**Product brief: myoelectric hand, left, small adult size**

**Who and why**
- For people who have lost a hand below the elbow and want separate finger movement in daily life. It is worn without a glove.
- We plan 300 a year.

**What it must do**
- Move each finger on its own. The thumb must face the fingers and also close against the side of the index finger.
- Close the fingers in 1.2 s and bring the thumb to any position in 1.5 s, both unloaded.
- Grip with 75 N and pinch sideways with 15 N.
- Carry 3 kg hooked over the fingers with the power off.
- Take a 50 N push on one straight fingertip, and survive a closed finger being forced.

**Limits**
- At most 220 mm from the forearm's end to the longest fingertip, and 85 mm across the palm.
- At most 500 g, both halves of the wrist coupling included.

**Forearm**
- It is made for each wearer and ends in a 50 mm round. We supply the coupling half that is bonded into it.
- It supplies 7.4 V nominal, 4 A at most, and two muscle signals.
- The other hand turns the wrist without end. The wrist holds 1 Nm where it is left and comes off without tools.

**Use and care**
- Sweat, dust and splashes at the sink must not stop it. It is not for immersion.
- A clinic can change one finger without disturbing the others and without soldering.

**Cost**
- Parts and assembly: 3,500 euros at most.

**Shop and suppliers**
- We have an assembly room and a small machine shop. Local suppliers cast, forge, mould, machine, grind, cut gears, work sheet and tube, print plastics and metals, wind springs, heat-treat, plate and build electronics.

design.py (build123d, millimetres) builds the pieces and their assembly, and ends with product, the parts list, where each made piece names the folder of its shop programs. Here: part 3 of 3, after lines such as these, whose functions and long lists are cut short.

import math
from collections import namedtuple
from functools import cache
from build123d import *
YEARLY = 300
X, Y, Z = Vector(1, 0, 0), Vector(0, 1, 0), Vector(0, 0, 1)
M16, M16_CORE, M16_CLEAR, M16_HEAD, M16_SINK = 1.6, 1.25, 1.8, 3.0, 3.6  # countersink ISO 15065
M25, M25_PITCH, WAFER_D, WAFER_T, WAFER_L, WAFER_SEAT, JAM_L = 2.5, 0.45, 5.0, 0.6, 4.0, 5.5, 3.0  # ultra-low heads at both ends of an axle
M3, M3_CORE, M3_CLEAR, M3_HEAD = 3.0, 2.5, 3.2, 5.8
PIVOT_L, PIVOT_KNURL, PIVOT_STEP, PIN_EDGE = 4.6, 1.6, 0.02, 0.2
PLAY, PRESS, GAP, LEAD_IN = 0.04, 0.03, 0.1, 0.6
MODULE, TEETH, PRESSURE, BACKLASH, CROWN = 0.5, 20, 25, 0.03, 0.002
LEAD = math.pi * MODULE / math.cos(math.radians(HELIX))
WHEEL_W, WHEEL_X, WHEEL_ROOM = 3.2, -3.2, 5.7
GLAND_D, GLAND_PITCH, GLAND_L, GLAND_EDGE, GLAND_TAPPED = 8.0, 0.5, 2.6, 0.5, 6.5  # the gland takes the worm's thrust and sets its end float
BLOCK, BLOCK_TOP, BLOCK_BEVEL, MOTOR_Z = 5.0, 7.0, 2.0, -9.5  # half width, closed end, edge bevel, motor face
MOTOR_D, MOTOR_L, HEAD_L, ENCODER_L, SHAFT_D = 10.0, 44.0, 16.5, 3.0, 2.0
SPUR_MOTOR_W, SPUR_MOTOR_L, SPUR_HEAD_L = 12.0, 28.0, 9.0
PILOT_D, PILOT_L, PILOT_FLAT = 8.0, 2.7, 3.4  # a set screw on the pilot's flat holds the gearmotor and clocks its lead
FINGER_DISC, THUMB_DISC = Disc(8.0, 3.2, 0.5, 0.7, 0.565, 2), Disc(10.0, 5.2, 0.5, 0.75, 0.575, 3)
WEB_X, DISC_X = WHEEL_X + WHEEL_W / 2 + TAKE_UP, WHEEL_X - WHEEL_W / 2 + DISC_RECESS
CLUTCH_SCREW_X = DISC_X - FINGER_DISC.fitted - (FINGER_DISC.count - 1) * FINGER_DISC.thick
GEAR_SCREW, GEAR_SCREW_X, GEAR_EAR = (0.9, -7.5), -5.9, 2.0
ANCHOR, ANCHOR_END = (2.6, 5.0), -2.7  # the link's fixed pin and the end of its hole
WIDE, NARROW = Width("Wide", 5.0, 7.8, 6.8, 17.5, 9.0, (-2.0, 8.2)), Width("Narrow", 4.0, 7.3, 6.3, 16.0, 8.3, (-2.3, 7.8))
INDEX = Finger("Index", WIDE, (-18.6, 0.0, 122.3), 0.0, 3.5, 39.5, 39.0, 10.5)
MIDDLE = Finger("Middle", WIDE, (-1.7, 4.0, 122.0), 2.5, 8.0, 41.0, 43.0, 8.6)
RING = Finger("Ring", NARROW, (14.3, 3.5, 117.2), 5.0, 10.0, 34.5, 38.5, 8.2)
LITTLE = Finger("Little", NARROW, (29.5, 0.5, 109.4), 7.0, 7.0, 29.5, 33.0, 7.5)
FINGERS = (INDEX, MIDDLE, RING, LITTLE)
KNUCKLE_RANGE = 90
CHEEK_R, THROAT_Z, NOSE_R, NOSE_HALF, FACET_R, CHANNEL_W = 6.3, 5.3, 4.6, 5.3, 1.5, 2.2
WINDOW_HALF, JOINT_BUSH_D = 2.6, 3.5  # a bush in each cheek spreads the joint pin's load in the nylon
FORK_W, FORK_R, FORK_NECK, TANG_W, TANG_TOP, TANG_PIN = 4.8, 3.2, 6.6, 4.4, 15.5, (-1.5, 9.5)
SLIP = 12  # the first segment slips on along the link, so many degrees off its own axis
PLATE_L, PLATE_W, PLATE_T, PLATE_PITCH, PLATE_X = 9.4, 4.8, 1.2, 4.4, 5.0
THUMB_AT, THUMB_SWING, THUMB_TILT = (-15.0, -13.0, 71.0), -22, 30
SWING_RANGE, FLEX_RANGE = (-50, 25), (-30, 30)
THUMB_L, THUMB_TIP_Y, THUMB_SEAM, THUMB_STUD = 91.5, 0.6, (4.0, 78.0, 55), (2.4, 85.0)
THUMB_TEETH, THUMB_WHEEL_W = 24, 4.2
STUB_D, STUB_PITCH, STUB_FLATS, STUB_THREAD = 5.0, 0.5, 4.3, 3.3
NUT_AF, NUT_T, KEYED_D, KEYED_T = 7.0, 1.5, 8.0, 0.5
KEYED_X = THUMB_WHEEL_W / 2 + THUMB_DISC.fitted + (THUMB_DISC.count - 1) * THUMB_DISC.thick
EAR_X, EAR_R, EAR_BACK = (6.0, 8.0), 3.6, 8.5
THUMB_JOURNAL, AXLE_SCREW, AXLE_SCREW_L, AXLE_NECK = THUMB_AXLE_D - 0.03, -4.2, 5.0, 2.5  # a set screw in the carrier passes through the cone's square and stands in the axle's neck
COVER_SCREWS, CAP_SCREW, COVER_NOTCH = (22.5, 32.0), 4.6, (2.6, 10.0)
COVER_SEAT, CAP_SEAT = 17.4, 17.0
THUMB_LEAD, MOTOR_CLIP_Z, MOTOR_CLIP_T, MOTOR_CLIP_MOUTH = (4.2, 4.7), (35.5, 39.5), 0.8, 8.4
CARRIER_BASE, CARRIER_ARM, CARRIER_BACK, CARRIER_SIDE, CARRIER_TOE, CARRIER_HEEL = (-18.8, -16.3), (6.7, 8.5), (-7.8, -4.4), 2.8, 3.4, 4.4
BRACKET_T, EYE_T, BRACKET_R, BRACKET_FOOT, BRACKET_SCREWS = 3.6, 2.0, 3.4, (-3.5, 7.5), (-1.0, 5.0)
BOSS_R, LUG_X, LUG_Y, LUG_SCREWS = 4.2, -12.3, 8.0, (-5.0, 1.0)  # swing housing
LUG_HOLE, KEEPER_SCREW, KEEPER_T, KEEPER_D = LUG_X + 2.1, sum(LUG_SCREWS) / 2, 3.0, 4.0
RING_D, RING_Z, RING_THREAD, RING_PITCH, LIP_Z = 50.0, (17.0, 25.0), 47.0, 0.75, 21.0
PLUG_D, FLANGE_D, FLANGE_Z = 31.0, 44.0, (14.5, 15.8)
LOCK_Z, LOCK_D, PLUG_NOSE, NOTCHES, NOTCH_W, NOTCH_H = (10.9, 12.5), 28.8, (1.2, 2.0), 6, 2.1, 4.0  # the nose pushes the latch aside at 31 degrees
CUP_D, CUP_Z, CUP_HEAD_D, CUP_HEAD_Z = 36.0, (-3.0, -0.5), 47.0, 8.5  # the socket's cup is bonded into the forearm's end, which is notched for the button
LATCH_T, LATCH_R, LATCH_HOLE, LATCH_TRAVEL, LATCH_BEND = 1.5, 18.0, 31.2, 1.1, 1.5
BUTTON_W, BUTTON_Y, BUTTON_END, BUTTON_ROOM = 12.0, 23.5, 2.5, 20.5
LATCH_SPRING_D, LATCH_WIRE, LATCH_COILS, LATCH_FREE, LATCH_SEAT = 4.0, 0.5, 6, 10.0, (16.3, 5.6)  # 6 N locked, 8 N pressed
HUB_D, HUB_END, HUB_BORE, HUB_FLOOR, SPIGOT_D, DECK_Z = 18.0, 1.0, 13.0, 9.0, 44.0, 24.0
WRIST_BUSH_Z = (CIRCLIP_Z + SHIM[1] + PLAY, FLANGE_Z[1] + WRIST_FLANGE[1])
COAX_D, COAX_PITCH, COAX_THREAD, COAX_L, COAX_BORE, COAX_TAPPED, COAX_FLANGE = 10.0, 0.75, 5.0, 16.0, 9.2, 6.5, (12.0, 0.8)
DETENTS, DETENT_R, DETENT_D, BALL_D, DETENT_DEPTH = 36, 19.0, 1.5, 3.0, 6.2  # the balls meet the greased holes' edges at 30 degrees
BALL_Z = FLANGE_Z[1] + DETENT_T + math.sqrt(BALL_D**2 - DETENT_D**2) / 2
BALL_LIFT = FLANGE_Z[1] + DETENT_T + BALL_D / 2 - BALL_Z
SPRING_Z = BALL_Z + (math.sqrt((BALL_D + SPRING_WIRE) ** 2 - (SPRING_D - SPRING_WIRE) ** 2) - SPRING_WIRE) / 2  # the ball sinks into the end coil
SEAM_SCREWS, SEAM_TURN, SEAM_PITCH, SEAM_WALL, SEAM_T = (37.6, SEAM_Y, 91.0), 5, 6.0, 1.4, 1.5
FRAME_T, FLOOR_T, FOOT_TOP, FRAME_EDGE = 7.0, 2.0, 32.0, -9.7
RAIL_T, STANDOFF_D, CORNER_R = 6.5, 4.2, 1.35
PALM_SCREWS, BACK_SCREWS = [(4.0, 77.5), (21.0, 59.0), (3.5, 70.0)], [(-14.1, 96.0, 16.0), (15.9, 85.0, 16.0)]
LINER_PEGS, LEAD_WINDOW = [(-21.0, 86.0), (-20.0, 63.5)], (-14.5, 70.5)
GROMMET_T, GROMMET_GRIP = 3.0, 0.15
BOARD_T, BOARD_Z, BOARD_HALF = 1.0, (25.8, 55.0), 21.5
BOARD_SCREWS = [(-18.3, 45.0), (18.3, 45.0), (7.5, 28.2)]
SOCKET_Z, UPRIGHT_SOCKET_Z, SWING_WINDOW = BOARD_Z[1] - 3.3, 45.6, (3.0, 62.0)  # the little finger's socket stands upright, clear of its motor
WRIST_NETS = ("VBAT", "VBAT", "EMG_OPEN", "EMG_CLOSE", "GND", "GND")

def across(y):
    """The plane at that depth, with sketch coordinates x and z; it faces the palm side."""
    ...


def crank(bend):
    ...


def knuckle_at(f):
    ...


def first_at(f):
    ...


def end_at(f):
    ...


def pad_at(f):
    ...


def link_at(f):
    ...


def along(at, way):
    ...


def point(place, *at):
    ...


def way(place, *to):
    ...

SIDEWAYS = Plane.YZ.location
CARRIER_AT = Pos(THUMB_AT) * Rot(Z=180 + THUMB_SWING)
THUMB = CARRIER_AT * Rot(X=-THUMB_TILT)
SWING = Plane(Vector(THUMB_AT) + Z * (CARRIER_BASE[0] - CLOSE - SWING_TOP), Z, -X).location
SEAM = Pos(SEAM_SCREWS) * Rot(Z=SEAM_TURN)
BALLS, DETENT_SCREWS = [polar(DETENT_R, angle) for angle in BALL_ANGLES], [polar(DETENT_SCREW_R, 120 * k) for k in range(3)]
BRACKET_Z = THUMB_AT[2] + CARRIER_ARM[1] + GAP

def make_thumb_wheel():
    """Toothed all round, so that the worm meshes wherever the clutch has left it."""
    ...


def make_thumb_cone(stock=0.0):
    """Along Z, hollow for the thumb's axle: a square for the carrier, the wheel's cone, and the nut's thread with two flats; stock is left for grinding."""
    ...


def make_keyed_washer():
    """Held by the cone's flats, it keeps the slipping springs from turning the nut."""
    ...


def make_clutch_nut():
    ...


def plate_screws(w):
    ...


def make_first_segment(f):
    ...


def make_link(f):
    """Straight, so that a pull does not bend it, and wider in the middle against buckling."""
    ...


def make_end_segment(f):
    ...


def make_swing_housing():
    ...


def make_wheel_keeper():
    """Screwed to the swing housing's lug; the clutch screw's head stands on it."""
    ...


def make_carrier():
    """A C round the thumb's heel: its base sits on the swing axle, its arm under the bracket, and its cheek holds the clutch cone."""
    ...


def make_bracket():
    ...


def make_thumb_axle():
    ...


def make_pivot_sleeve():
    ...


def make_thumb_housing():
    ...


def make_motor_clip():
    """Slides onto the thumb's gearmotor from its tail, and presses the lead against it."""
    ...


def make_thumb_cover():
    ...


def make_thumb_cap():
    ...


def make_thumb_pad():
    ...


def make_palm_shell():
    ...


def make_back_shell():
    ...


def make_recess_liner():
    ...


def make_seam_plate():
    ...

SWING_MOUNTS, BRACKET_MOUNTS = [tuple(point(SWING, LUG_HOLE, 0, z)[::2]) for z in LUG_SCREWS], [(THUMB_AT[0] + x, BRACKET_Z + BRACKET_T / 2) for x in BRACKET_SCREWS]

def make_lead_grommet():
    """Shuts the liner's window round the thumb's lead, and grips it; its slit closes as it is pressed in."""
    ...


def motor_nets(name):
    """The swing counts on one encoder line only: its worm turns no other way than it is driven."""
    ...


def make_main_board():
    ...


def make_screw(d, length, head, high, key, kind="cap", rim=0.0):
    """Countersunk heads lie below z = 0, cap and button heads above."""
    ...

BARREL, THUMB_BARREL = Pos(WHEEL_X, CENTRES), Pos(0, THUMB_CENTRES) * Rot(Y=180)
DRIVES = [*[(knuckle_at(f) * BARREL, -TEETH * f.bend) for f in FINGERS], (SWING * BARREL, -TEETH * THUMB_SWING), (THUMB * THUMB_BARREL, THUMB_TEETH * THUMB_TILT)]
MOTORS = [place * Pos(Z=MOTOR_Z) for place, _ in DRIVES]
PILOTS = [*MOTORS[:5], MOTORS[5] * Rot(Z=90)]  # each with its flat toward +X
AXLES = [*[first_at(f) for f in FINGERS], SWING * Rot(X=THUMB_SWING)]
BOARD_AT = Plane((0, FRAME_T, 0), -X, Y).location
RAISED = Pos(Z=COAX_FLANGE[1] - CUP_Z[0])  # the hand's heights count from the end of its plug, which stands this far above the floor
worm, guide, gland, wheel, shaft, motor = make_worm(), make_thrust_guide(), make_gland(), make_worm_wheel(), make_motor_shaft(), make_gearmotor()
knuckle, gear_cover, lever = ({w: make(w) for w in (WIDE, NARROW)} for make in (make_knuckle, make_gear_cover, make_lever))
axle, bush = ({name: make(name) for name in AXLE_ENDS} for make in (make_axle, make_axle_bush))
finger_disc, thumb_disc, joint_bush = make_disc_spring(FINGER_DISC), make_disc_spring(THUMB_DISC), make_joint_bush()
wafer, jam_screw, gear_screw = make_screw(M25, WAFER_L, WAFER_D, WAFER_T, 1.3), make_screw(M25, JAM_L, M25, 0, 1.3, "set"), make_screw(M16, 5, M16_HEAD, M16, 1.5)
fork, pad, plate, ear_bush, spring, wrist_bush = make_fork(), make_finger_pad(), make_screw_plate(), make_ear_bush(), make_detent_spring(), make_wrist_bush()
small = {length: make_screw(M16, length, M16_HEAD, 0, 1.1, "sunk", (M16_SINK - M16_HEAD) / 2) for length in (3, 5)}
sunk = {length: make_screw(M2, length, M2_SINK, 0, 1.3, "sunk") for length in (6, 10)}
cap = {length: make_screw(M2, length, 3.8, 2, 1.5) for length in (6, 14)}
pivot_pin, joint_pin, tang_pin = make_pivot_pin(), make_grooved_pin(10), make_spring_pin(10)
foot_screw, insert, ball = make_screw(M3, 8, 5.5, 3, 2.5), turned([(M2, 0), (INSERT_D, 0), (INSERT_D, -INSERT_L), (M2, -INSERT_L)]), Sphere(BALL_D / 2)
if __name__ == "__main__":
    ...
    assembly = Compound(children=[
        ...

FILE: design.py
        *[place * Pos(X=WHEEL_X) * SIDEWAYS * wheel for place in AXLES],  # Worm wheel
        *[place * SIDEWAYS * axle["Wide"] for place in AXLES[:2]],  # Wide axle
        *[place * SIDEWAYS * axle["Narrow"] for place in AXLES[2:4]],  # Narrow axle
        AXLES[4] * SIDEWAYS * axle["Swing"],  # Swing axle-1
        *[place * along(X * (DISC_X - k * FINGER_DISC.thick), -X) * finger_disc for place in AXLES for k in range(FINGER_DISC.count)],  # Clutch spring
        *[place * along(X * CLUTCH_SCREW_X, -X) * wafer for place in AXLES],  # Clutch screw
        *[place * along(X * (CLUTCH_SCREW_X + WAFER_L + JAM_L), X) * jam_screw for place in AXLES],  # Jam screw
        *[knuckle_at(f) * gear_cover[WIDE] for f in (INDEX, MIDDLE)],  # Wide gear cover
        *[knuckle_at(f) * gear_cover[NARROW] for f in (RING, LITTLE)],  # Narrow gear cover
        *[knuckle_at(f) * along((GEAR_SCREW_X, *GEAR_SCREW), -X) * gear_screw for f in FINGERS],  # Gear cover screw
        *[first_at(f) * along(X * (f.width.lever - WAFER_T), X) * wafer for f in FINGERS],  # Lever screw
        *[first_at(f) * lever[WIDE] for f in (INDEX, MIDDLE)],  # Wide lever
        *[first_at(f) * lever[NARROW] for f in (RING, LITTLE)],  # Narrow lever
        first_at(INDEX) * make_first_segment(INDEX),  # Index first segment-1
        first_at(MIDDLE) * make_first_segment(MIDDLE),  # Middle first segment-1
        first_at(RING) * make_first_segment(RING),  # Ring first segment-1
        first_at(LITTLE) * make_first_segment(LITTLE),  # Little first segment-1
        *[first_at(f) * Pos(PLATE_X, 0, f.width.plate) * SIDEWAYS * plate for f in FINGERS],  # Screw plate
        *[first_at(f) * along((PLATE_X + PLATE_T, 0, z), X) * small[5] for f in FINGERS for z in plate_screws(f.width)],  # Finger screw
        link_at(INDEX) * make_link(INDEX),  # Index link-1
        link_at(MIDDLE) * make_link(MIDDLE),  # Middle link-1
        link_at(RING) * make_link(RING),  # Ring link-1
        link_at(LITTLE) * make_link(LITTLE),  # Little link-1
        *[place * pivot_pin for f in FINGERS for place in (knuckle_at(f) * along((WEB_X + GAP, *ANCHOR), X), end_at(f) * along((PIVOT_L / 2, *crank(0)), -X))],  # Pivot pin
        *[first_at(f) * along((side * WINDOW_HALF, 0, f.first), X * side) * joint_bush for f in FINGERS for side in (-1, 1)],  # Joint bush
        *[end_at(f) * fork for f in FINGERS],  # Fork
        *[end_at(f) * along((-5, 0, 0), X) * joint_pin for f in FINGERS],  # Joint pin
        *[end_at(f) * along((-5, *TANG_PIN), X) * tang_pin for f in FINGERS],  # Tang pin
        end_at(INDEX) * make_end_segment(INDEX),  # Index end segment-1
        end_at(MIDDLE) * make_end_segment(MIDDLE),  # Middle end segment-1
        end_at(RING) * make_end_segment(RING),  # Ring end segment-1
        end_at(LITTLE) * make_end_segment(LITTLE),  # Little end segment-1
        *[end_at(f) * pad_at(f) * pad for f in FINGERS],  # Finger pad
        SWING * make_swing_housing(),  # Swing housing-1
        SWING * make_wheel_keeper(),  # Wheel keeper-1
        SWING * along((LUG_HOLE, LUG_Y - KEEPER_T, KEEPER_SCREW), -Y) * cap[6],  # Keeper screw-1
        CARRIER_AT * make_carrier(),  # Thumb carrier-1
        Pos(*THUMB_AT[:2], BRACKET_Z) * make_bracket(),  # Thumb bracket-1
        *[along((x, RAIL_T, z), Y) * sunk[10] for x, z in SWING_MOUNTS],  # Swing screw
        *[along((x, FLOOR_T, z), Y) * sunk[6] for x, z in BRACKET_MOUNTS],  # Mount screw
        CARRIER_AT * Pos(Z=CARRIER_ARM[1]) * make_pivot_sleeve(),  # Pivot sleeve-1
        Pos(*THUMB_AT[:2], BRACKET_Z + EYE_T + GAP) * make_screw(M3, 4, 5.7, 1.65, 2, "button"),  # Pivot screw-1
        CARRIER_AT * SIDEWAYS * make_thumb_cone(),  # Thumb cone-1
        CARRIER_AT * SIDEWAYS * make_thumb_wheel(),  # Thumb wheel-1
        *[CARRIER_AT * along(X * (THUMB_WHEEL_W / 2 + k * THUMB_DISC.thick), X) * thumb_disc for k in range(THUMB_DISC.count)],  # Thumb spring

        CARRIER_AT * Pos(X=KEYED_X) * SIDEWAYS * make_keyed_washer(),  # Keyed washer-1
        CARRIER_AT * Pos(X=KEYED_X + KEYED_T) * SIDEWAYS * make_clutch_nut(),  # Clutch nut-1
        CARRIER_AT * SIDEWAYS * make_thumb_axle(),  # Thumb axle-1
        CARRIER_AT * Pos(AXLE_SCREW, 0, AXLE_NECK / 2 + AXLE_SCREW_L) * make_screw(M16, AXLE_SCREW_L, M16, 0, 0.7, "set"),  # Axle screw-1
        THUMB * make_thumb_housing(),  # Thumb housing-1
        *[THUMB * along((x, 0, 0), X) * ear_bush for x in (-EAR_X[1], EAR_X[0])],  # Ear bush
        THUMB * make_thumb_cover(),  # Thumb cover-1
        THUMB * make_motor_clip(),  # Motor clip-1
        THUMB * make_thumb_cap(),  # Thumb cap-1
        THUMB * make_thumb_pad(),  # Thumb pad-1
        *[THUMB * along((0, COVER_SEAT, z), Y) * small[3] for z in COVER_SCREWS],  # Cover screw
        THUMB * along((0, CAP_SEAT, CAP_SCREW), Y) * small[3],  # Cap screw-1
        BOARD_AT * make_main_board(),  # Main board-1
        *[along((x, FRAME_T + BOARD_T, z), Y) * cap[6] for x, z in BOARD_SCREWS],  # Board screw
        across(GROMMET_T).location * Pos(LEAD_WINDOW) * make_lead_grommet(),  # Lead grommet-1
        Pos() * make_recess_liner(),  # Recess liner-1
        Pos() * make_palm_shell(),  # Palm shell-1
        *[along((x, 0, z), Y) * insert for x, z in PALM_SCREWS],  # Insert
        *[along((x, FLOOR_T, z), Y) * sunk[6] for x, z in PALM_SCREWS],  # Palm screw
        Pos() * make_back_shell(),  # Back shell-1
        *[along((x, seat, z), Y) * cap[14] for x, z, seat in BACK_SCREWS],  # Back screw
        SEAM * Pos(X=-SEAM_WALL - SEAM_T) * SIDEWAYS * make_seam_plate(),  # Seam plate-1
        *[SEAM * along((0, side * SEAM_PITCH / 2, 0), X) * small[3] for side in (-1, 1)],  # Seam screw
    ])
    assembly.move(RAISED)

    def spot(*at, on=Location()):
        return point(RAISED * on, *at)

    def copies(name, count):
        return [f"{name}-{k + 1}" for k in range(count)]

    def made(material, finish, *names):
        return {name: {"folder": name.lower().replace(" ", "_"), "material": material, "finish": finish} for name in names}

    def thread(d, pitch, z0, z1, male=True, place=Location()):
        return [{"male": male, "d": d, "pitch": pitch, "from": point(place, 0, 0, z0), "to": point(place, 0, 0, z1)}]

    def gearmotor(use, name, grams):
        return {f"{use} gearmotor": {"bought": name, "material": "steel", "finish": "steel", "grams": grams},
                f"{use} motor shaft": {"bought": name, "material": "steel", "finish": "steel", "grams": 0.2}}

    def small_screw(length, finish):
        return {"bought": f"countersunk socket screw M1.6x{length} A2", "material": "stainless steel 304", "finish": finish, "grams": 0.02 * length, "threads": thread(M16, 0.35, -1, -length)}

    NYLON, BLACK = "#26282b plastic", "blackened steel"
    pieces = {
        **made("PA12", NYLON, "Palm shell", "Back shell", "Thumb cover", "Thumb cap", "Motor clip", "Wheel keeper", "Wide gear cover", "Narrow gear cover",
               *[f"{f.name} {k} segment" for f in FINGERS for k in ("first", "end")]),
        **made("PA12", "#3b3a39 plastic", "Recess liner"),
        **made("silicone", "#27292b rubber", "Finger pad", "Thumb pad", "Lead grommet"),
        **made("titanium grade 5", "polished steel", "Wide knuckle", "Narrow knuckle"),
        **made("aluminium 7075-T6", "aluminium", "Frame", "Fork", "Wrist plate", "Wrist plug"),
        **made("aluminium 7075-T6", "black anodised", "Wrist socket"),
        **made("aluminium 6061-T6", "aluminium", "Latch retainer"),
        **made("aluminium 7075-T6", "dark grey anodised", "Swing housing", "Thumb housing"),
        **made("aluminium 6061-T6", "black anodised", "Wrist ring"),
        **made("stainless steel 303", BLACK, "Thumb bracket"),
        **made("wear steel 450 HB", BLACK, "Thumb carrier"),  # hard as sold, so that the squares keep the broach's size
        **made("wear steel 450 HB", "nickel", "Wide lever", "Narrow lever"),
        **made("stainless steel 420", "stainless steel", "Worm", "Wide axle", "Narrow axle", "Swing axle", "Thumb cone", "Thumb axle", "Pivot pin", "Detent plate"),
        **made("alloy steel 42CrMo4", BLACK, "Worm wheel", "Thumb wheel"),
        **made("stainless steel 304", "stainless steel", "Screw plate", "Seam plate", "Detent spring", "Wrist latch", "Latch spring", "Clutch nut"),
        **made("stainless spring steel 301", "stainless steel", "Keyed washer", *[f"{f.name} link" for f in FINGERS]),
        **made("phosphor bronze", "bronze", "Thrust guide", "Thrust gland", "Wide bush", "Narrow bush", "Swing bush", "Wrist bush", "Ear bush", "Pivot sleeve"),
        **made("nickel silver", "nickel", "Joint bush"),
        **made("FR4", "green plastic", "Main board"),
        # Fingers: sizes and ratings of the maxon RE 10 (1.5 W) with GP 10 A; thumb: of the Faulhaber 1024 SR with 10/1; swing: of the N20.
        # Pilot, hexagon shaft, encoder, lead length and lead exit are to order
        **gearmotor("Finger", "DC gear motor 10 x 25 mm, coreless, 7.4 V, 21000 rpm, 64:1, Hall encoder", 18.5),
        **gearmotor("Swing", "DC spur gear motor 12 x 10 mm, 7.4 V, 40000 rpm, 210:1, Hall encoder", 10.5),
        **gearmotor("Thumb", "DC gear motor 10 x 24 mm, coreless, 7.4 V, 15000 rpm, 64:1, Hall encoder", 19.5),
        # A matched pair, with M10 x 0.75 panel threads to order; their poles are not drawn
        "Coaxial plug": {"bought": "coaxial wrist plug, 4 poles, 5 A", "material": "brass", "finish": "gold", "grams": 3, "threads": thread(COAX_D, COAX_PITCH, *CUP_Z)},
        "Coaxial socket": {"bought": "coaxial wrist socket, 4 poles, 5 A, with leads", "material": "brass", "finish": "gold", "grams": 4, "threads": thread(COAX_D, COAX_PITCH, 0, COAX_THREAD)},
        **{name: {"bought": f"disc spring DIN EN 16983 {disc.outside:g}x{disc.inside:g}x{disc.thick:g}, free height {disc.free:g}", "material": "spring steel", "finish": BLACK, "grams": 0.2}
           for name, disc in (("Clutch spring", FINGER_DISC), ("Thumb spring", THUMB_DISC))},
        **{name: {"bought": "ultra-low head socket screw M2.5x4, 10.9", "material": "alloy steel 42CrMo4", "finish": "zinc steel", "grams": 0.2, "threads": thread(M25, M25_PITCH, 0, -WAFER_L)}
           for name in ("Clutch screw", "Lever screw")},
        "Shim ring": {"bought": "shim ring DIN 988 18x25x0.5", "material": "stainless steel 304", "finish": "stainless steel", "grams": 0.9},
        "Hub circlip": {"bought": "circlip DIN 471 18x1.2", "material": "spring steel", "finish": BLACK, "grams": 1.1, "flexible": True},
        "Finger screw": small_screw(5, "stainless steel"), "Cover screw": small_screw(3, BLACK), "Cap screw": small_screw(3, "stainless steel"), "Seam screw": small_screw(3, BLACK),
        **{name: {"bought": part, "material": "stainless steel 420", "finish": "stainless steel"} for name, part in {
            "Joint pin": "grooved pin ISO 8742 2x10", "Tang pin": "spring pin ISO 8752 2x10", "Key pin": "spring pin ISO 8752 2x5"}.items()},
        "Detent screw": small_screw(3, "stainless steel"), "Retainer screw": small_screw(5, "stainless steel"),
        "Axle screw": {"bought": "set screw ISO 4026 M1.6x5 A2", "material": "stainless steel 304", "finish": "stainless steel", "grams": 0.05, "threads": thread(M16, 0.35, 0, -AXLE_SCREW_L)},
        "Pivot screw": {"bought": "ISO7380 M3x4", "finish": BLACK}, "Back screw": {"bought": "ISO4762 M2x14", "finish": BLACK},
        **{name: {"bought": part} for name, part in {
            "Knuckle screw": "ISO4762 M1.6x10", "Motor screw": "ISO4026 M2x3", "Detent ball": "BALL 3", "Insert": "INSERT M2x4", "Foot screw": "ISO4762 M3x8",
            "Keeper screw": "ISO4762 M2x6", "Mount screw": "ISO10642 M2x6", "Board screw": "ISO4762 M2x6",
            "Palm screw": "ISO10642 M2x6", "Swing screw": "ISO10642 M2x10", "Jam screw": "ISO4026 M2.5x3", "Gear cover screw": "ISO4762 M1.6x5"}.items()}}
    pieces["Motor clip"]["flexible"] = True
    pieces["Thrust gland"]["threads"] = thread(GLAND_D, GLAND_PITCH, 0, GLAND_L)
    pieces["Clutch nut"]["threads"] = thread(STUB_D, STUB_PITCH, 0, NUT_T, False)
    pieces["Thumb cone"]["threads"] = thread(STUB_D, STUB_PITCH, STUB_THREAD, EAR_X[0] - GAP)
    for name in ("Wide knuckle", "Narrow knuckle", "Swing housing", "Thumb housing"):
        barrel = THUMB_BARREL if name == "Thumb housing" else BARREL
        pieces[name]["threads"] = thread(GLAND_D, GLAND_PITCH, MOTOR_Z + PILOT_L + GAP, MOTOR_Z + GLAND_TAPPED, False, barrel)
    pieces["Wrist plate"]["threads"] = thread(RING_THREAD, RING_PITCH, RING_Z[0], LIP_Z)
    pieces["Wrist ring"]["threads"] = thread(RING_THREAD, RING_PITCH, RING_Z[0], LIP_Z, False)

    def finger_copies(k):
        """The names of one finger module's copies."""
        f, n = FINGERS[k], k + 1
        names = {kind: f"{f.width.name} {kind}-{k % 2 + 1}" for kind in ("knuckle", "bush", "axle", "lever", "gear cover")}
        names |= {"first": f"{f.name} first segment-1", "end": f"{f.name} end segment-1", "link": f"{f.name} link-1", "screws": [f"Finger screw-{2 * n - 1}", f"Finger screw-{2 * n}"]}
        names |= {"anchor": f"Pivot pin-{2 * n - 1}", "link pin": f"Pivot pin-{2 * n}", "joint bushes": [f"Joint bush-{2 * n - 1}", f"Joint bush-{2 * n}"]}
        return names | {kind: f"{name}-{n}" for kind, name in {
            "wheel": "Worm wheel", "lever screw": "Lever screw", "cover screw": "Gear cover screw", "plate": "Screw plate", "fork": "Fork", "joint pin": "Joint pin",
            "tang pin": "Tang pin", "pad": "Finger pad", "motor": "Finger gearmotor", "shaft": "Finger motor shaft"}.items()}

    def clutch_copies(k):
        """The disc springs, the screw that sets them, and the screw that jams it."""
        return [*copies("Clutch spring", (k + 1) * FINGER_DISC.count)[-FINGER_DISC.count:], f"Clutch screw-{k + 1}", f"Jam screw-{k + 1}"]

    def hinge(name, on, moves, place, axis=X, **more):
        return {"name": name, "type": "hinge", "on": on, "moves": moves, "at": spot(0, 0, 0, on=place), "axis": way(place, *axis), **more}

    def put(names, source, travel, place=Location(), **more):
        return {"put": [names] if isinstance(names, str) else names, "from": way(place, *source), "travel": travel, **more}

    thumb_clutch = ["Thumb wheel-1", *copies("Thumb spring", THUMB_DISC.count), "Keyed washer-1", "Clutch nut-1"]
    bodies = {"wrist socket": ["Wrist socket-1", *copies("Key pin", 2), "Coaxial plug-1", "Latch spring-1", "Latch retainer-1", *copies("Retainer screw", 4)], "wrist latch": ["Wrist latch-1"],
              "wrist plug": ["Wrist plug-1", *copies("Wrist bush", 2), "Detent plate-1", *copies("Detent screw", 3)], "palm": [],
              "thumb carrier": ["Thumb carrier-1", "Swing axle-1", "Worm wheel-5", *clutch_copies(4), "Pivot sleeve-1", "Pivot screw-1", "Thumb cone-1", *thumb_clutch,
                                "Thumb axle-1", "Axle screw-1"],
              "thumb": ["Thumb housing-1", "Thumb gearmotor-1", "Thrust guide-6", "Thrust gland-6", "Motor screw-6", *copies("Ear bush", 2), "Thumb cover-1", "Thumb cap-1", "Thumb pad-1",
                        *copies("Cover screw", 2), "Cap screw-1", "Motor clip-1"]}
    joints = [{"name": "wrist latch", "type": "slide", "on": "wrist socket", "moves": "wrist latch", "at": spot(0, LATCH_R, sum(LOCK_Z) / 2), "axis": [0, -1, 0], "range": [0, LATCH_TRAVEL]},
              {"name": "wrist release", "type": "slide", "on": "wrist socket", "moves": "wrist plug", "at": spot(0, 0, LOCK_Z[0] / 2), "axis": [0, 0, 1], "range": [0, FLANGE_Z[0]],
               "after": {"wrist latch": LATCH_TRAVEL}, "comes_out": True, "holds_by": ["Wrist latch-1", "Wrist plug-1"]},
              hinge("wrist turn", "wrist plug", "palm", Pos(Z=sum(WRIST_BUSH_Z) / 2), Z, holds_by=["Detent ball-1", "Detent plate-1"]),
              hinge("thumb swing", "palm", "thumb carrier", SWING, range=list(SWING_RANGE)), hinge("thumb flexion", "thumb carrier", "thumb", THUMB, range=list(FLEX_RANGE))]
    # Screws, glands, the clutch nut, the coaxial pair and the ring go in with removable threadlocker, which no join names
    joins = [*[[name, "Wrist plug-1", "press"] for name in copies("Wrist bush", 2)], ["Lead grommet-1", "Recess liner-1", "press"],
             ["Swing bush-1", "Swing housing-1", "press"], ["Thumb carrier-1", "Swing axle-1", "press"],
             ["Thumb cone-1", "Thumb carrier-1", "press"], ["Thumb wheel-1", "Thumb cone-1", "press"], *[[name, "Wrist socket-1", "press"] for name in copies("Key pin", 2)],
             ["Motor clip-1", "Thumb gearmotor-1", "clamp"], *[[name, "Thumb housing-1", "press"] for name in copies("Ear bush", 2)],
             ["Thumb pad-1", "Thumb cover-1", "snap"], ["Recess liner-1", "Frame-1", "glue"], *[[name, "Palm shell-1", "press"] for name in copies("Insert", 3)]]
    stops = [{"joint": "thumb swing", "at": end, "between": ["Thumb carrier-1", "Swing housing-1"]} for end in SWING_RANGE]
    stops += [{"joint": "wrist latch", "at": end, "between": ["Wrist latch-1", "Wrist socket-1"]} for end in (0, LATCH_TRAVEL)]
    stops += [{"joint": "wrist release", "at": 0, "between": ["Wrist plug-1", "Latch retainer-1"]}]
    springs = [{"copy": "Latch spring-1", "from": ["wrist socket", spot(0, *LATCH_SEAT)], "to": ["wrist latch", spot(0, BUTTON_Y, LATCH_SEAT[1])]}]
    loops, couples, drives, followers = [], [], [], []

    for n, at in enumerate(BALLS, 1):
        name = f"detent {n}"
        bodies[name] = [f"Detent ball-{n}"]
        joints.append({"name": name, "type": "slide", "on": "palm", "moves": name, "at": spot(*at, BALL_Z), "axis": [0, 0, 1], "range": [0, round(BALL_LIFT + 0.02, 2)]})
        followers.append({"joint": name, "between": [f"Detent ball-{n}", "Detent plate-1"], "toward": -1})
        springs.append({"copy": f"Detent spring-{n}", "from": ["palm", spot(*at, RING_Z[0] + DETENT_DEPTH)], "to": [name, spot(*at, SPRING_Z)]})

    def worm_drive(k, joint, on, housing, gear, case, output, ratio, between=(), **rating):
        """Lists one drive, and gives the steps that fill its barrel; the worm is screwed in through the teeth of its wheel."""
        name, place, screw, seat = f"{joint} worm", DRIVES[k][0], f"Worm-{k + 1}", f"Thrust guide-{k + 1}"
        bodies[name] = [screw, output]
        joins.append([seat, housing, "press"])
        joints.append(hinge(name, on, name, place, Z))
        couples.append({"follows": name, "drive": joint, "ratio": ratio, "between": [screw, gear]})
        drives.append({"joint": joint, "by": [case, output], **rating})
        return [put(seat, -Z, 45, place), *between, put(screw, -Z, 45, place, lead=LEAD, at=spot(0, 0, 0, on=place)), put(f"Thrust gland-{k + 1}", -Z, 35, place),
                put([case, output], -Z, 35, place), put(f"Motor screw-{k + 1}", X, 8, PILOTS[k])]

    def wheel_steps(k, spindle, place):
        """The clutch is set on the bench, against a torque gauge, and its screw is jammed from inside the axle."""
        gear, (*stack, jam) = f"Worm wheel-{k + 1}", clutch_copies(k)
        joins.append([gear, spindle, "press"])
        steps = [{"put": [spindle]}, *[put(name, -X, 8, place) for name in (gear, *stack)], put(jam, X, 12, place)]
        return [{"group": f"{gear} on its axle", "steps": steps}, put(f"@{gear} on its axle", -X, 20, place)]

    # At the gearheads, rated and at the drivers' limit of 1 A: fingers 70 and 154 mNm, swing 55 and 170, thumb 67 and 200; the greased worms pass on 34%.
    # Speeds are those without load. A finger's clutch slips at 21 N on its tip and the thumb's at 53 N, at 53% and 61% of what yields the teeth;
    # the drive then finds its zero on its stop again.
    finger_steps = []
    for k, f in enumerate(FINGERS):
        c, name, base, first, end = finger_copies(k), f.name.lower(), knuckle_at(f), first_at(f), end_at(f)
        bodies |= {f"{name} first segment": [c["first"], c["lever"], c["axle"], c["wheel"], *clutch_copies(k), c["lever screw"], c["plate"], *c["screws"], *c["joint bushes"]],
                   f"{name} link": [c["link"]],
                   f"{name} end segment": [c["fork"], c["end"], c["pad"], c["link pin"], c["joint pin"], c["tang pin"]]}
        joints += [hinge(name, "palm", f"{name} first segment", base, range=[-f.bend, KNUCKLE_RANGE - f.bend]),
                   hinge(f"{name} middle joint", f"{name} first segment", f"{name} end segment", end),
                   hinge(f"{name} link", "palm", f"{name} link", base * Pos(0, *ANCHOR))]
        loops.append({"between": [f"{name} link", f"{name} end segment"], "at": spot(0, *crank(0), on=end), "axis": way(end, *X)})
        joins += [[c["bush"], c["knuckle"], "press"], [c["anchor"], c["knuckle"], "press"], *[[c[pin], c["fork"], "press"] for pin in ("link pin", "joint pin", "tang pin")],
                  [c["lever"], c["axle"], "press"], [c["tang pin"], c["end"], "press"], [c["pad"], c["end"], "snap"],
                  [c["end"], c["fork"], "glue"], *[[eye, c["first"], "glue"] for eye in c["joint bushes"]]]  # tang and bushes are bedded in epoxy
        stops.append({"joint": name, "at": -f.bend, "between": [c["lever"], c["knuckle"]]})
        finger_steps += [{"group": name, "steps": [
            {"put": [c["knuckle"]]}, put(c["bush"], X, 10, base),
            *worm_drive(k, name, "palm", c["knuckle"], c["wheel"], c["motor"], c["shaft"], -TEETH, wheel_steps(k, c["axle"], base), rated=0.47, peak=1.05, speed=98),
            put(c["gear cover"], -X, 8, base), put(c["cover screw"], -X, 10, base),
            put(c["link"], Z, 10, base), put(c["anchor"], X, 10, base), put(c["lever"], X, 8, first), put(c["lever screw"], X, 8, first),
            put(c["first"], Z, 60, first * Rot(X=SLIP)), *[put(eye, X * side, 6, first) for eye, side in zip(c["joint bushes"], (-1, 1))],
            put(c["plate"], X, 6, first), put(c["screws"], X, 10, first), put(c["fork"], Z, 15, first), put(c["link pin"], -X, 12, end), put(c["joint pin"], X, 14, end),
            put(c["end"], Z, 15, end), put(c["tang pin"], X, 14, end), put(c["pad"], Z, 18, end * pad_at(f))]}, put(f"@{name}", Y, 30)]

    swing_steps = [{"put": ["Swing housing-1"]}, put("Swing bush-1", X, 10, SWING),
                   *worm_drive(4, "thumb swing", "palm", "Swing housing-1", "Worm wheel-5", "Swing gearmotor-1", "Swing motor shaft-1", -TEETH,
                               wheel_steps(4, "Swing axle-1", SWING), rated=0.37, peak=1.15, speed=57),
                   put("Wheel keeper-1", -X, 8, SWING), put("Keeper screw-1", -Y, 15, SWING),
                   {"group": "carrier", "steps": [{"put": ["Thumb carrier-1"]},
                                                  {"group": "thumb clutch", "steps": [{"put": ["Thumb cone-1"]}, *[put(name, X, 10, CARRIER_AT) for name in thumb_clutch]]},
                                                  put("@thumb clutch", X, 12, CARRIER_AT)]},
                   put("@carrier", Z, 8)]
    thumb_steps = [{"put": ["Thumb housing-1"]}, put("Ear bush-1", -X, 5, THUMB), put("Ear bush-2", X, 5, THUMB),
                   *worm_drive(5, "thumb flexion", "thumb", "Thumb housing-1", "Thumb wheel-1", "Thumb gearmotor-1", "Thumb motor shaft-1", -THUMB_TEETH, rated=0.55, peak=1.6, speed=59),
                   put("Motor clip-1", Z, 20, THUMB), put("Thumb cap-1", Y, 12, THUMB), put("Cap screw-1", Y, 8, THUMB)]
    steps = [{"put": ["Wrist plate-1"]}, put("Frame-1", Z, 10), put(copies("Foot screw", 4), -Z, 25), put("Coaxial socket-1", -Z, 20),
             put(copies("Detent spring", len(BALLS)), -Z, 10), put(copies("Detent ball", len(BALLS)), -Z, 10),
             {"group": "plug", "steps": [{"put": ["Wrist plug-1"]}, put("Wrist bush-1", -Z, 12), put("Wrist bush-2", Z, 8),
                                         put("Detent plate-1", Z, 5), put(copies("Detent screw", 3), Z, 8)]},
             put("@plug", -Z, 20), put("Shim ring-1", -Z, 8), put("Hub circlip-1", -Z, 8), put("Recess liner-1", -Y, 8),
             {"group": "swing drive", "steps": swing_steps}, put("@swing drive", -Y, 25), put(copies("Swing screw", 2), Y, 15),
             put("Thumb bracket-1", -Y, 25), put(copies("Mount screw", 2), Y, 15), put("Pivot sleeve-1", Z, 8), put("Pivot screw-1", Z, 10),
             {"group": "palm shell", "steps": [{"put": ["Palm shell-1"]}, put(copies("Insert", 3), Y, 8)]},
             put("Main board-1", Y, 20), put(copies("Board screw", 3), Y, 12), put("@palm shell", -Y, 40), put(copies("Palm screw", 3), Y, 25),
             {"group": "thumb", "steps": thumb_steps}, put("@thumb", Y, 30, CARRIER_AT), put("Thumb axle-1", X, 20, THUMB), put("Axle screw-1", Z, 8),
             put("Lead grommet-1", Y, 15),
             put("Thumb cover-1", Z, 50, THUMB), put(copies("Cover screw", 2), Y, 8, THUMB), put("Thumb pad-1", Z, 18, THUMB),
             *finger_steps, put(copies("Knuckle screw", 8), Y, 20),  # a finger is changed with only the ring and the back shell off
             put("Seam plate-1", Y, 15, SEAM), put("Seam screw-1", X, 8, SEAM), put("Back shell-1", Y, 30), put("Seam screw-2", X, 8, SEAM),
             put(copies("Back screw", 2), Y, 25), put("Wrist ring-1", -Z, 30)]
    order = [{"put": ["Wrist socket-1"]}, put("Key pin-1", -X, 8), put("Key pin-2", X, 8), put("Coaxial plug-1", -Z, 20), put("Latch spring-1", Y, 8),
             put("Wrist latch-1", Z, 12), put("Latch retainer-1", Z, 5), put(copies("Retainer screw", 4), Z, 8),
             {"group": "hand", "steps": steps}, put("@hand", Z, 20, aside={"Wrist latch-1": [0, -LATCH_TRAVEL, 0]})]
    COUNTS = {"Wrist plate": 1, "Frame": 1, "Shim ring": 1, "Hub circlip": 1, "Wrist ring": 1, "Coaxial socket": 1, "Detent spring": len(BALLS), "Foot screw": 4, "Wide knuckle": 2,
              "Narrow knuckle": 2, "Knuckle screw": 8, "Wheel keeper": 1, "Keeper screw": 1, "Thrust guide": 5, "Thrust gland": 5, "Motor screw": 5,
              "Finger gearmotor": 4, "Swing gearmotor": 1, "Wide bush": 2, "Narrow bush": 2, "Swing bush": 1, "Swing housing": 1, "Swing screw": 2,
              "Wide gear cover": 2, "Narrow gear cover": 2, "Gear cover screw": 4,
              "Thumb bracket": 1, "Mount screw": 2, "Main board": 1, "Board screw": 3, "Lead grommet": 1, "Recess liner": 1, "Palm shell": 1,
              "Insert": 3, "Palm screw": 3, "Back shell": 1, "Back screw": 2, "Seam plate": 1, "Seam screw": 2}
    bodies["palm"] = [name for piece, count in COUNTS.items() for name in copies(piece, count)] + copies("Pivot pin", 8)[::2]

    # Rails: 7.4 V from the pack in the forearm socket, through the coaxial wrist socket, J7 and a 4 A fuse; 3.3 V from regulator U5 for the controller;
    # 3.3 V, 60 mA from U6 for the encoders and the bridges' wake pins, which the controller turns on only to move: at rest the hand takes about 2 mA.
    # Motors, 0.45 A rated (thumb 0.33) and 1 A at the limit: index J1 and middle J2 on bridge U2, ring J3 and little J4 on U3, thumb swing J5 and flexion J6 on U4.
    # Each motor's lead also carries its Hall encoder to controller U1, which reads both muscle sensors from J7, and the pack's voltage.
    # The controller cuts a stalled motor after half a second, and keeps the sum of the motors' currents under 4 A.
    # The worms hold without brakes; the switch on the forearm socket cuts the supply of all drives.
    def motor_lead(k, name, case, after, exit_at, run, wire="AWG30 PTFE", **more):
        colours = ("black",) * 6 if more else ("red", "black", "grey", "orange", "yellow", "white")
        return {"name": f"{name} lead", "after": after, "runs": [{"via": ["motor", *run, "board"], "cover": "twisted"}], **more,
                "ends": {"motor": {"on": case, "by": "lead", "at": spot(0, 0, 0, on=MOTORS[k] * exit_at), "out": way(MOTORS[k] * exit_at, *Z), "row": way(MOTORS[k] * exit_at, *X), "pitch": 0.8},
                         "board": {"board": "Main board-1", "ref": f"J{k + 1}", "keyed": "each lead takes the socket nearest its motor"}},
                "wires": [[net, f"motor.{n}", f"board.{n}", f"{wire} {colour}", 0.45 if n < 3 else 0.01] for n, (net, colour) in enumerate(zip(motor_nets(name.upper()), colours), 1)]}

    tail = Pos(Z=-MOTOR_L) * Rot(Y=180)
    harnesses = [
        {"name": "Wrist lead", "after": "Main board-1", "runs": [["socket", 22, "board"]],
         "ends": {"socket": {"on": "Coaxial socket-1", "by": "lead", "at": spot(0, 0, HUB_END + COAX_L), "out": [0, 0, 1], "row": [1, 0, 0], "pitch": 1.2}, "board": {"board": "Main board-1", "ref": "J7", "fitted_in_place": True}},
         "wires": [[net, f"socket.{n}", f"board.{n}", f"AWG26 silicone {colour}", 0.01 if "EMG" in net else 1.4]
                   for n, (net, colour) in enumerate(zip(WRIST_NETS, ("red", "red", "yellow", "white", "black", "black")), 1)]},
        *[motor_lead(k, f.name, f"Finger gearmotor-{k + 1}", f"@{f.name.lower()}", tail, run) for k, (f, run) in enumerate(zip(FINGERS, ([17], [15], [10], [30, spot(14, 13, 50), spot(6, 18, 46)])))],
        motor_lead(4, "Swing", "Swing gearmotor-1", "Main board-1", Plane((MOTOR_D / 2 - 0.2, 0, ENCODER_L / 2 - SPUR_MOTOR_L), Y, X).location, [35, spot(SWING_WINDOW[0], 0, SWING_WINDOW[1])]),
        motor_lead(5, "Thumb", "Thumb gearmotor-1", "Thumb axle-1", Rot(Z=-45) * Pos(0, -MOTOR_D / 2 - 0.3, ENCODER_L / 2 - MOTOR_L),
                   [14, "motor clip", 56, spot(4.7, -2, 5.6, on=CARRIER_AT), "grommet", 18], "AWG32 flex",
                   holds={"motor clip": {"by": "Motor clip-1", "at": spot(*THUMB_LEAD, sum(MOTOR_CLIP_Z) / 2, on=THUMB), "along": way(THUMB, *Z)},
                          "grommet": {"by": "Lead grommet-1", "at": spot(LEAD_WINDOW[0], GROMMET_T / 2, LEAD_WINDOW[1]), "along": [0, 1, 0], "after": "Lead grommet-1"}})]

    def grip(*bends):
        return {f.name.lower(): bend - f.bend for f, bend in zip(FINGERS, bends)}

    product = {
        "name": "Bionic prosthetic hand", "yearly": YEARLY, "pieces": pieces, "bodies": bodies, "joins": joins, "joints": joints, "stops": stops, "loops": loops, "couples": couples,
        "followers": followers, "springs": springs, "drives": drives, "harnesses": harnesses, "order": order,
        "stands": False, "mounted": ["Wrist socket-1"], "part_of": "myoelectric forearm prosthesis",
        # 3 kg in a hook grip, shared by the four fingers
        "tools": [*[{"on": f"{f.name} first segment-1", "at": spot(0, -NOSE_R, f.first - f.window, on=first_at(f)), "payload_kg": 0.75} for f in FINGERS],
                  {"on": "Thumb pad-1", "at": spot(0, -2, THUMB_STUD[1], on=THUMB), "payload_kg": 0.75}],
        "carries": [{"on": [f"{f.name} first segment-1" for f in FINGERS], "newtons": 75, "way": [0, 1, 0]},  # power grip
                    {"on": ["Thumb cover-1"], "newtons": 15, "way": way(THUMB, *Y)}],  # lateral pinch
        "show": [{"move": {**grip(38.5, 40, 10, 7), "thumb swing": 24, "thumb flexion": -5}, "seconds": 0.8},  # precision grip
                 {"move": {**grip(0, 0, 0, 0), "thumb swing": -48, "thumb flexion": -28}, "seconds": 0.9},  # open hand
                 {"move": grip(45, 88, 88, 88), "seconds": 1.0}, {"move": {"thumb flexion": 19}, "seconds": 0.8},  # lateral grip
                 {"move": {**grip(0, 88, 88, 88), "thumb flexion": 10, "wrist turn": 60}, "seconds": 1.0},  # pointing
                 {"move": {**grip(*[f.bend for f in FINGERS]), "thumb swing": 0, "thumb flexion": 0, "wrist turn": 0}, "seconds": 1.2}],
        "spec": {"grams": 380 + 35, "volts": 7.4}}  # and the forearm's half of the coupling that is drawn with it
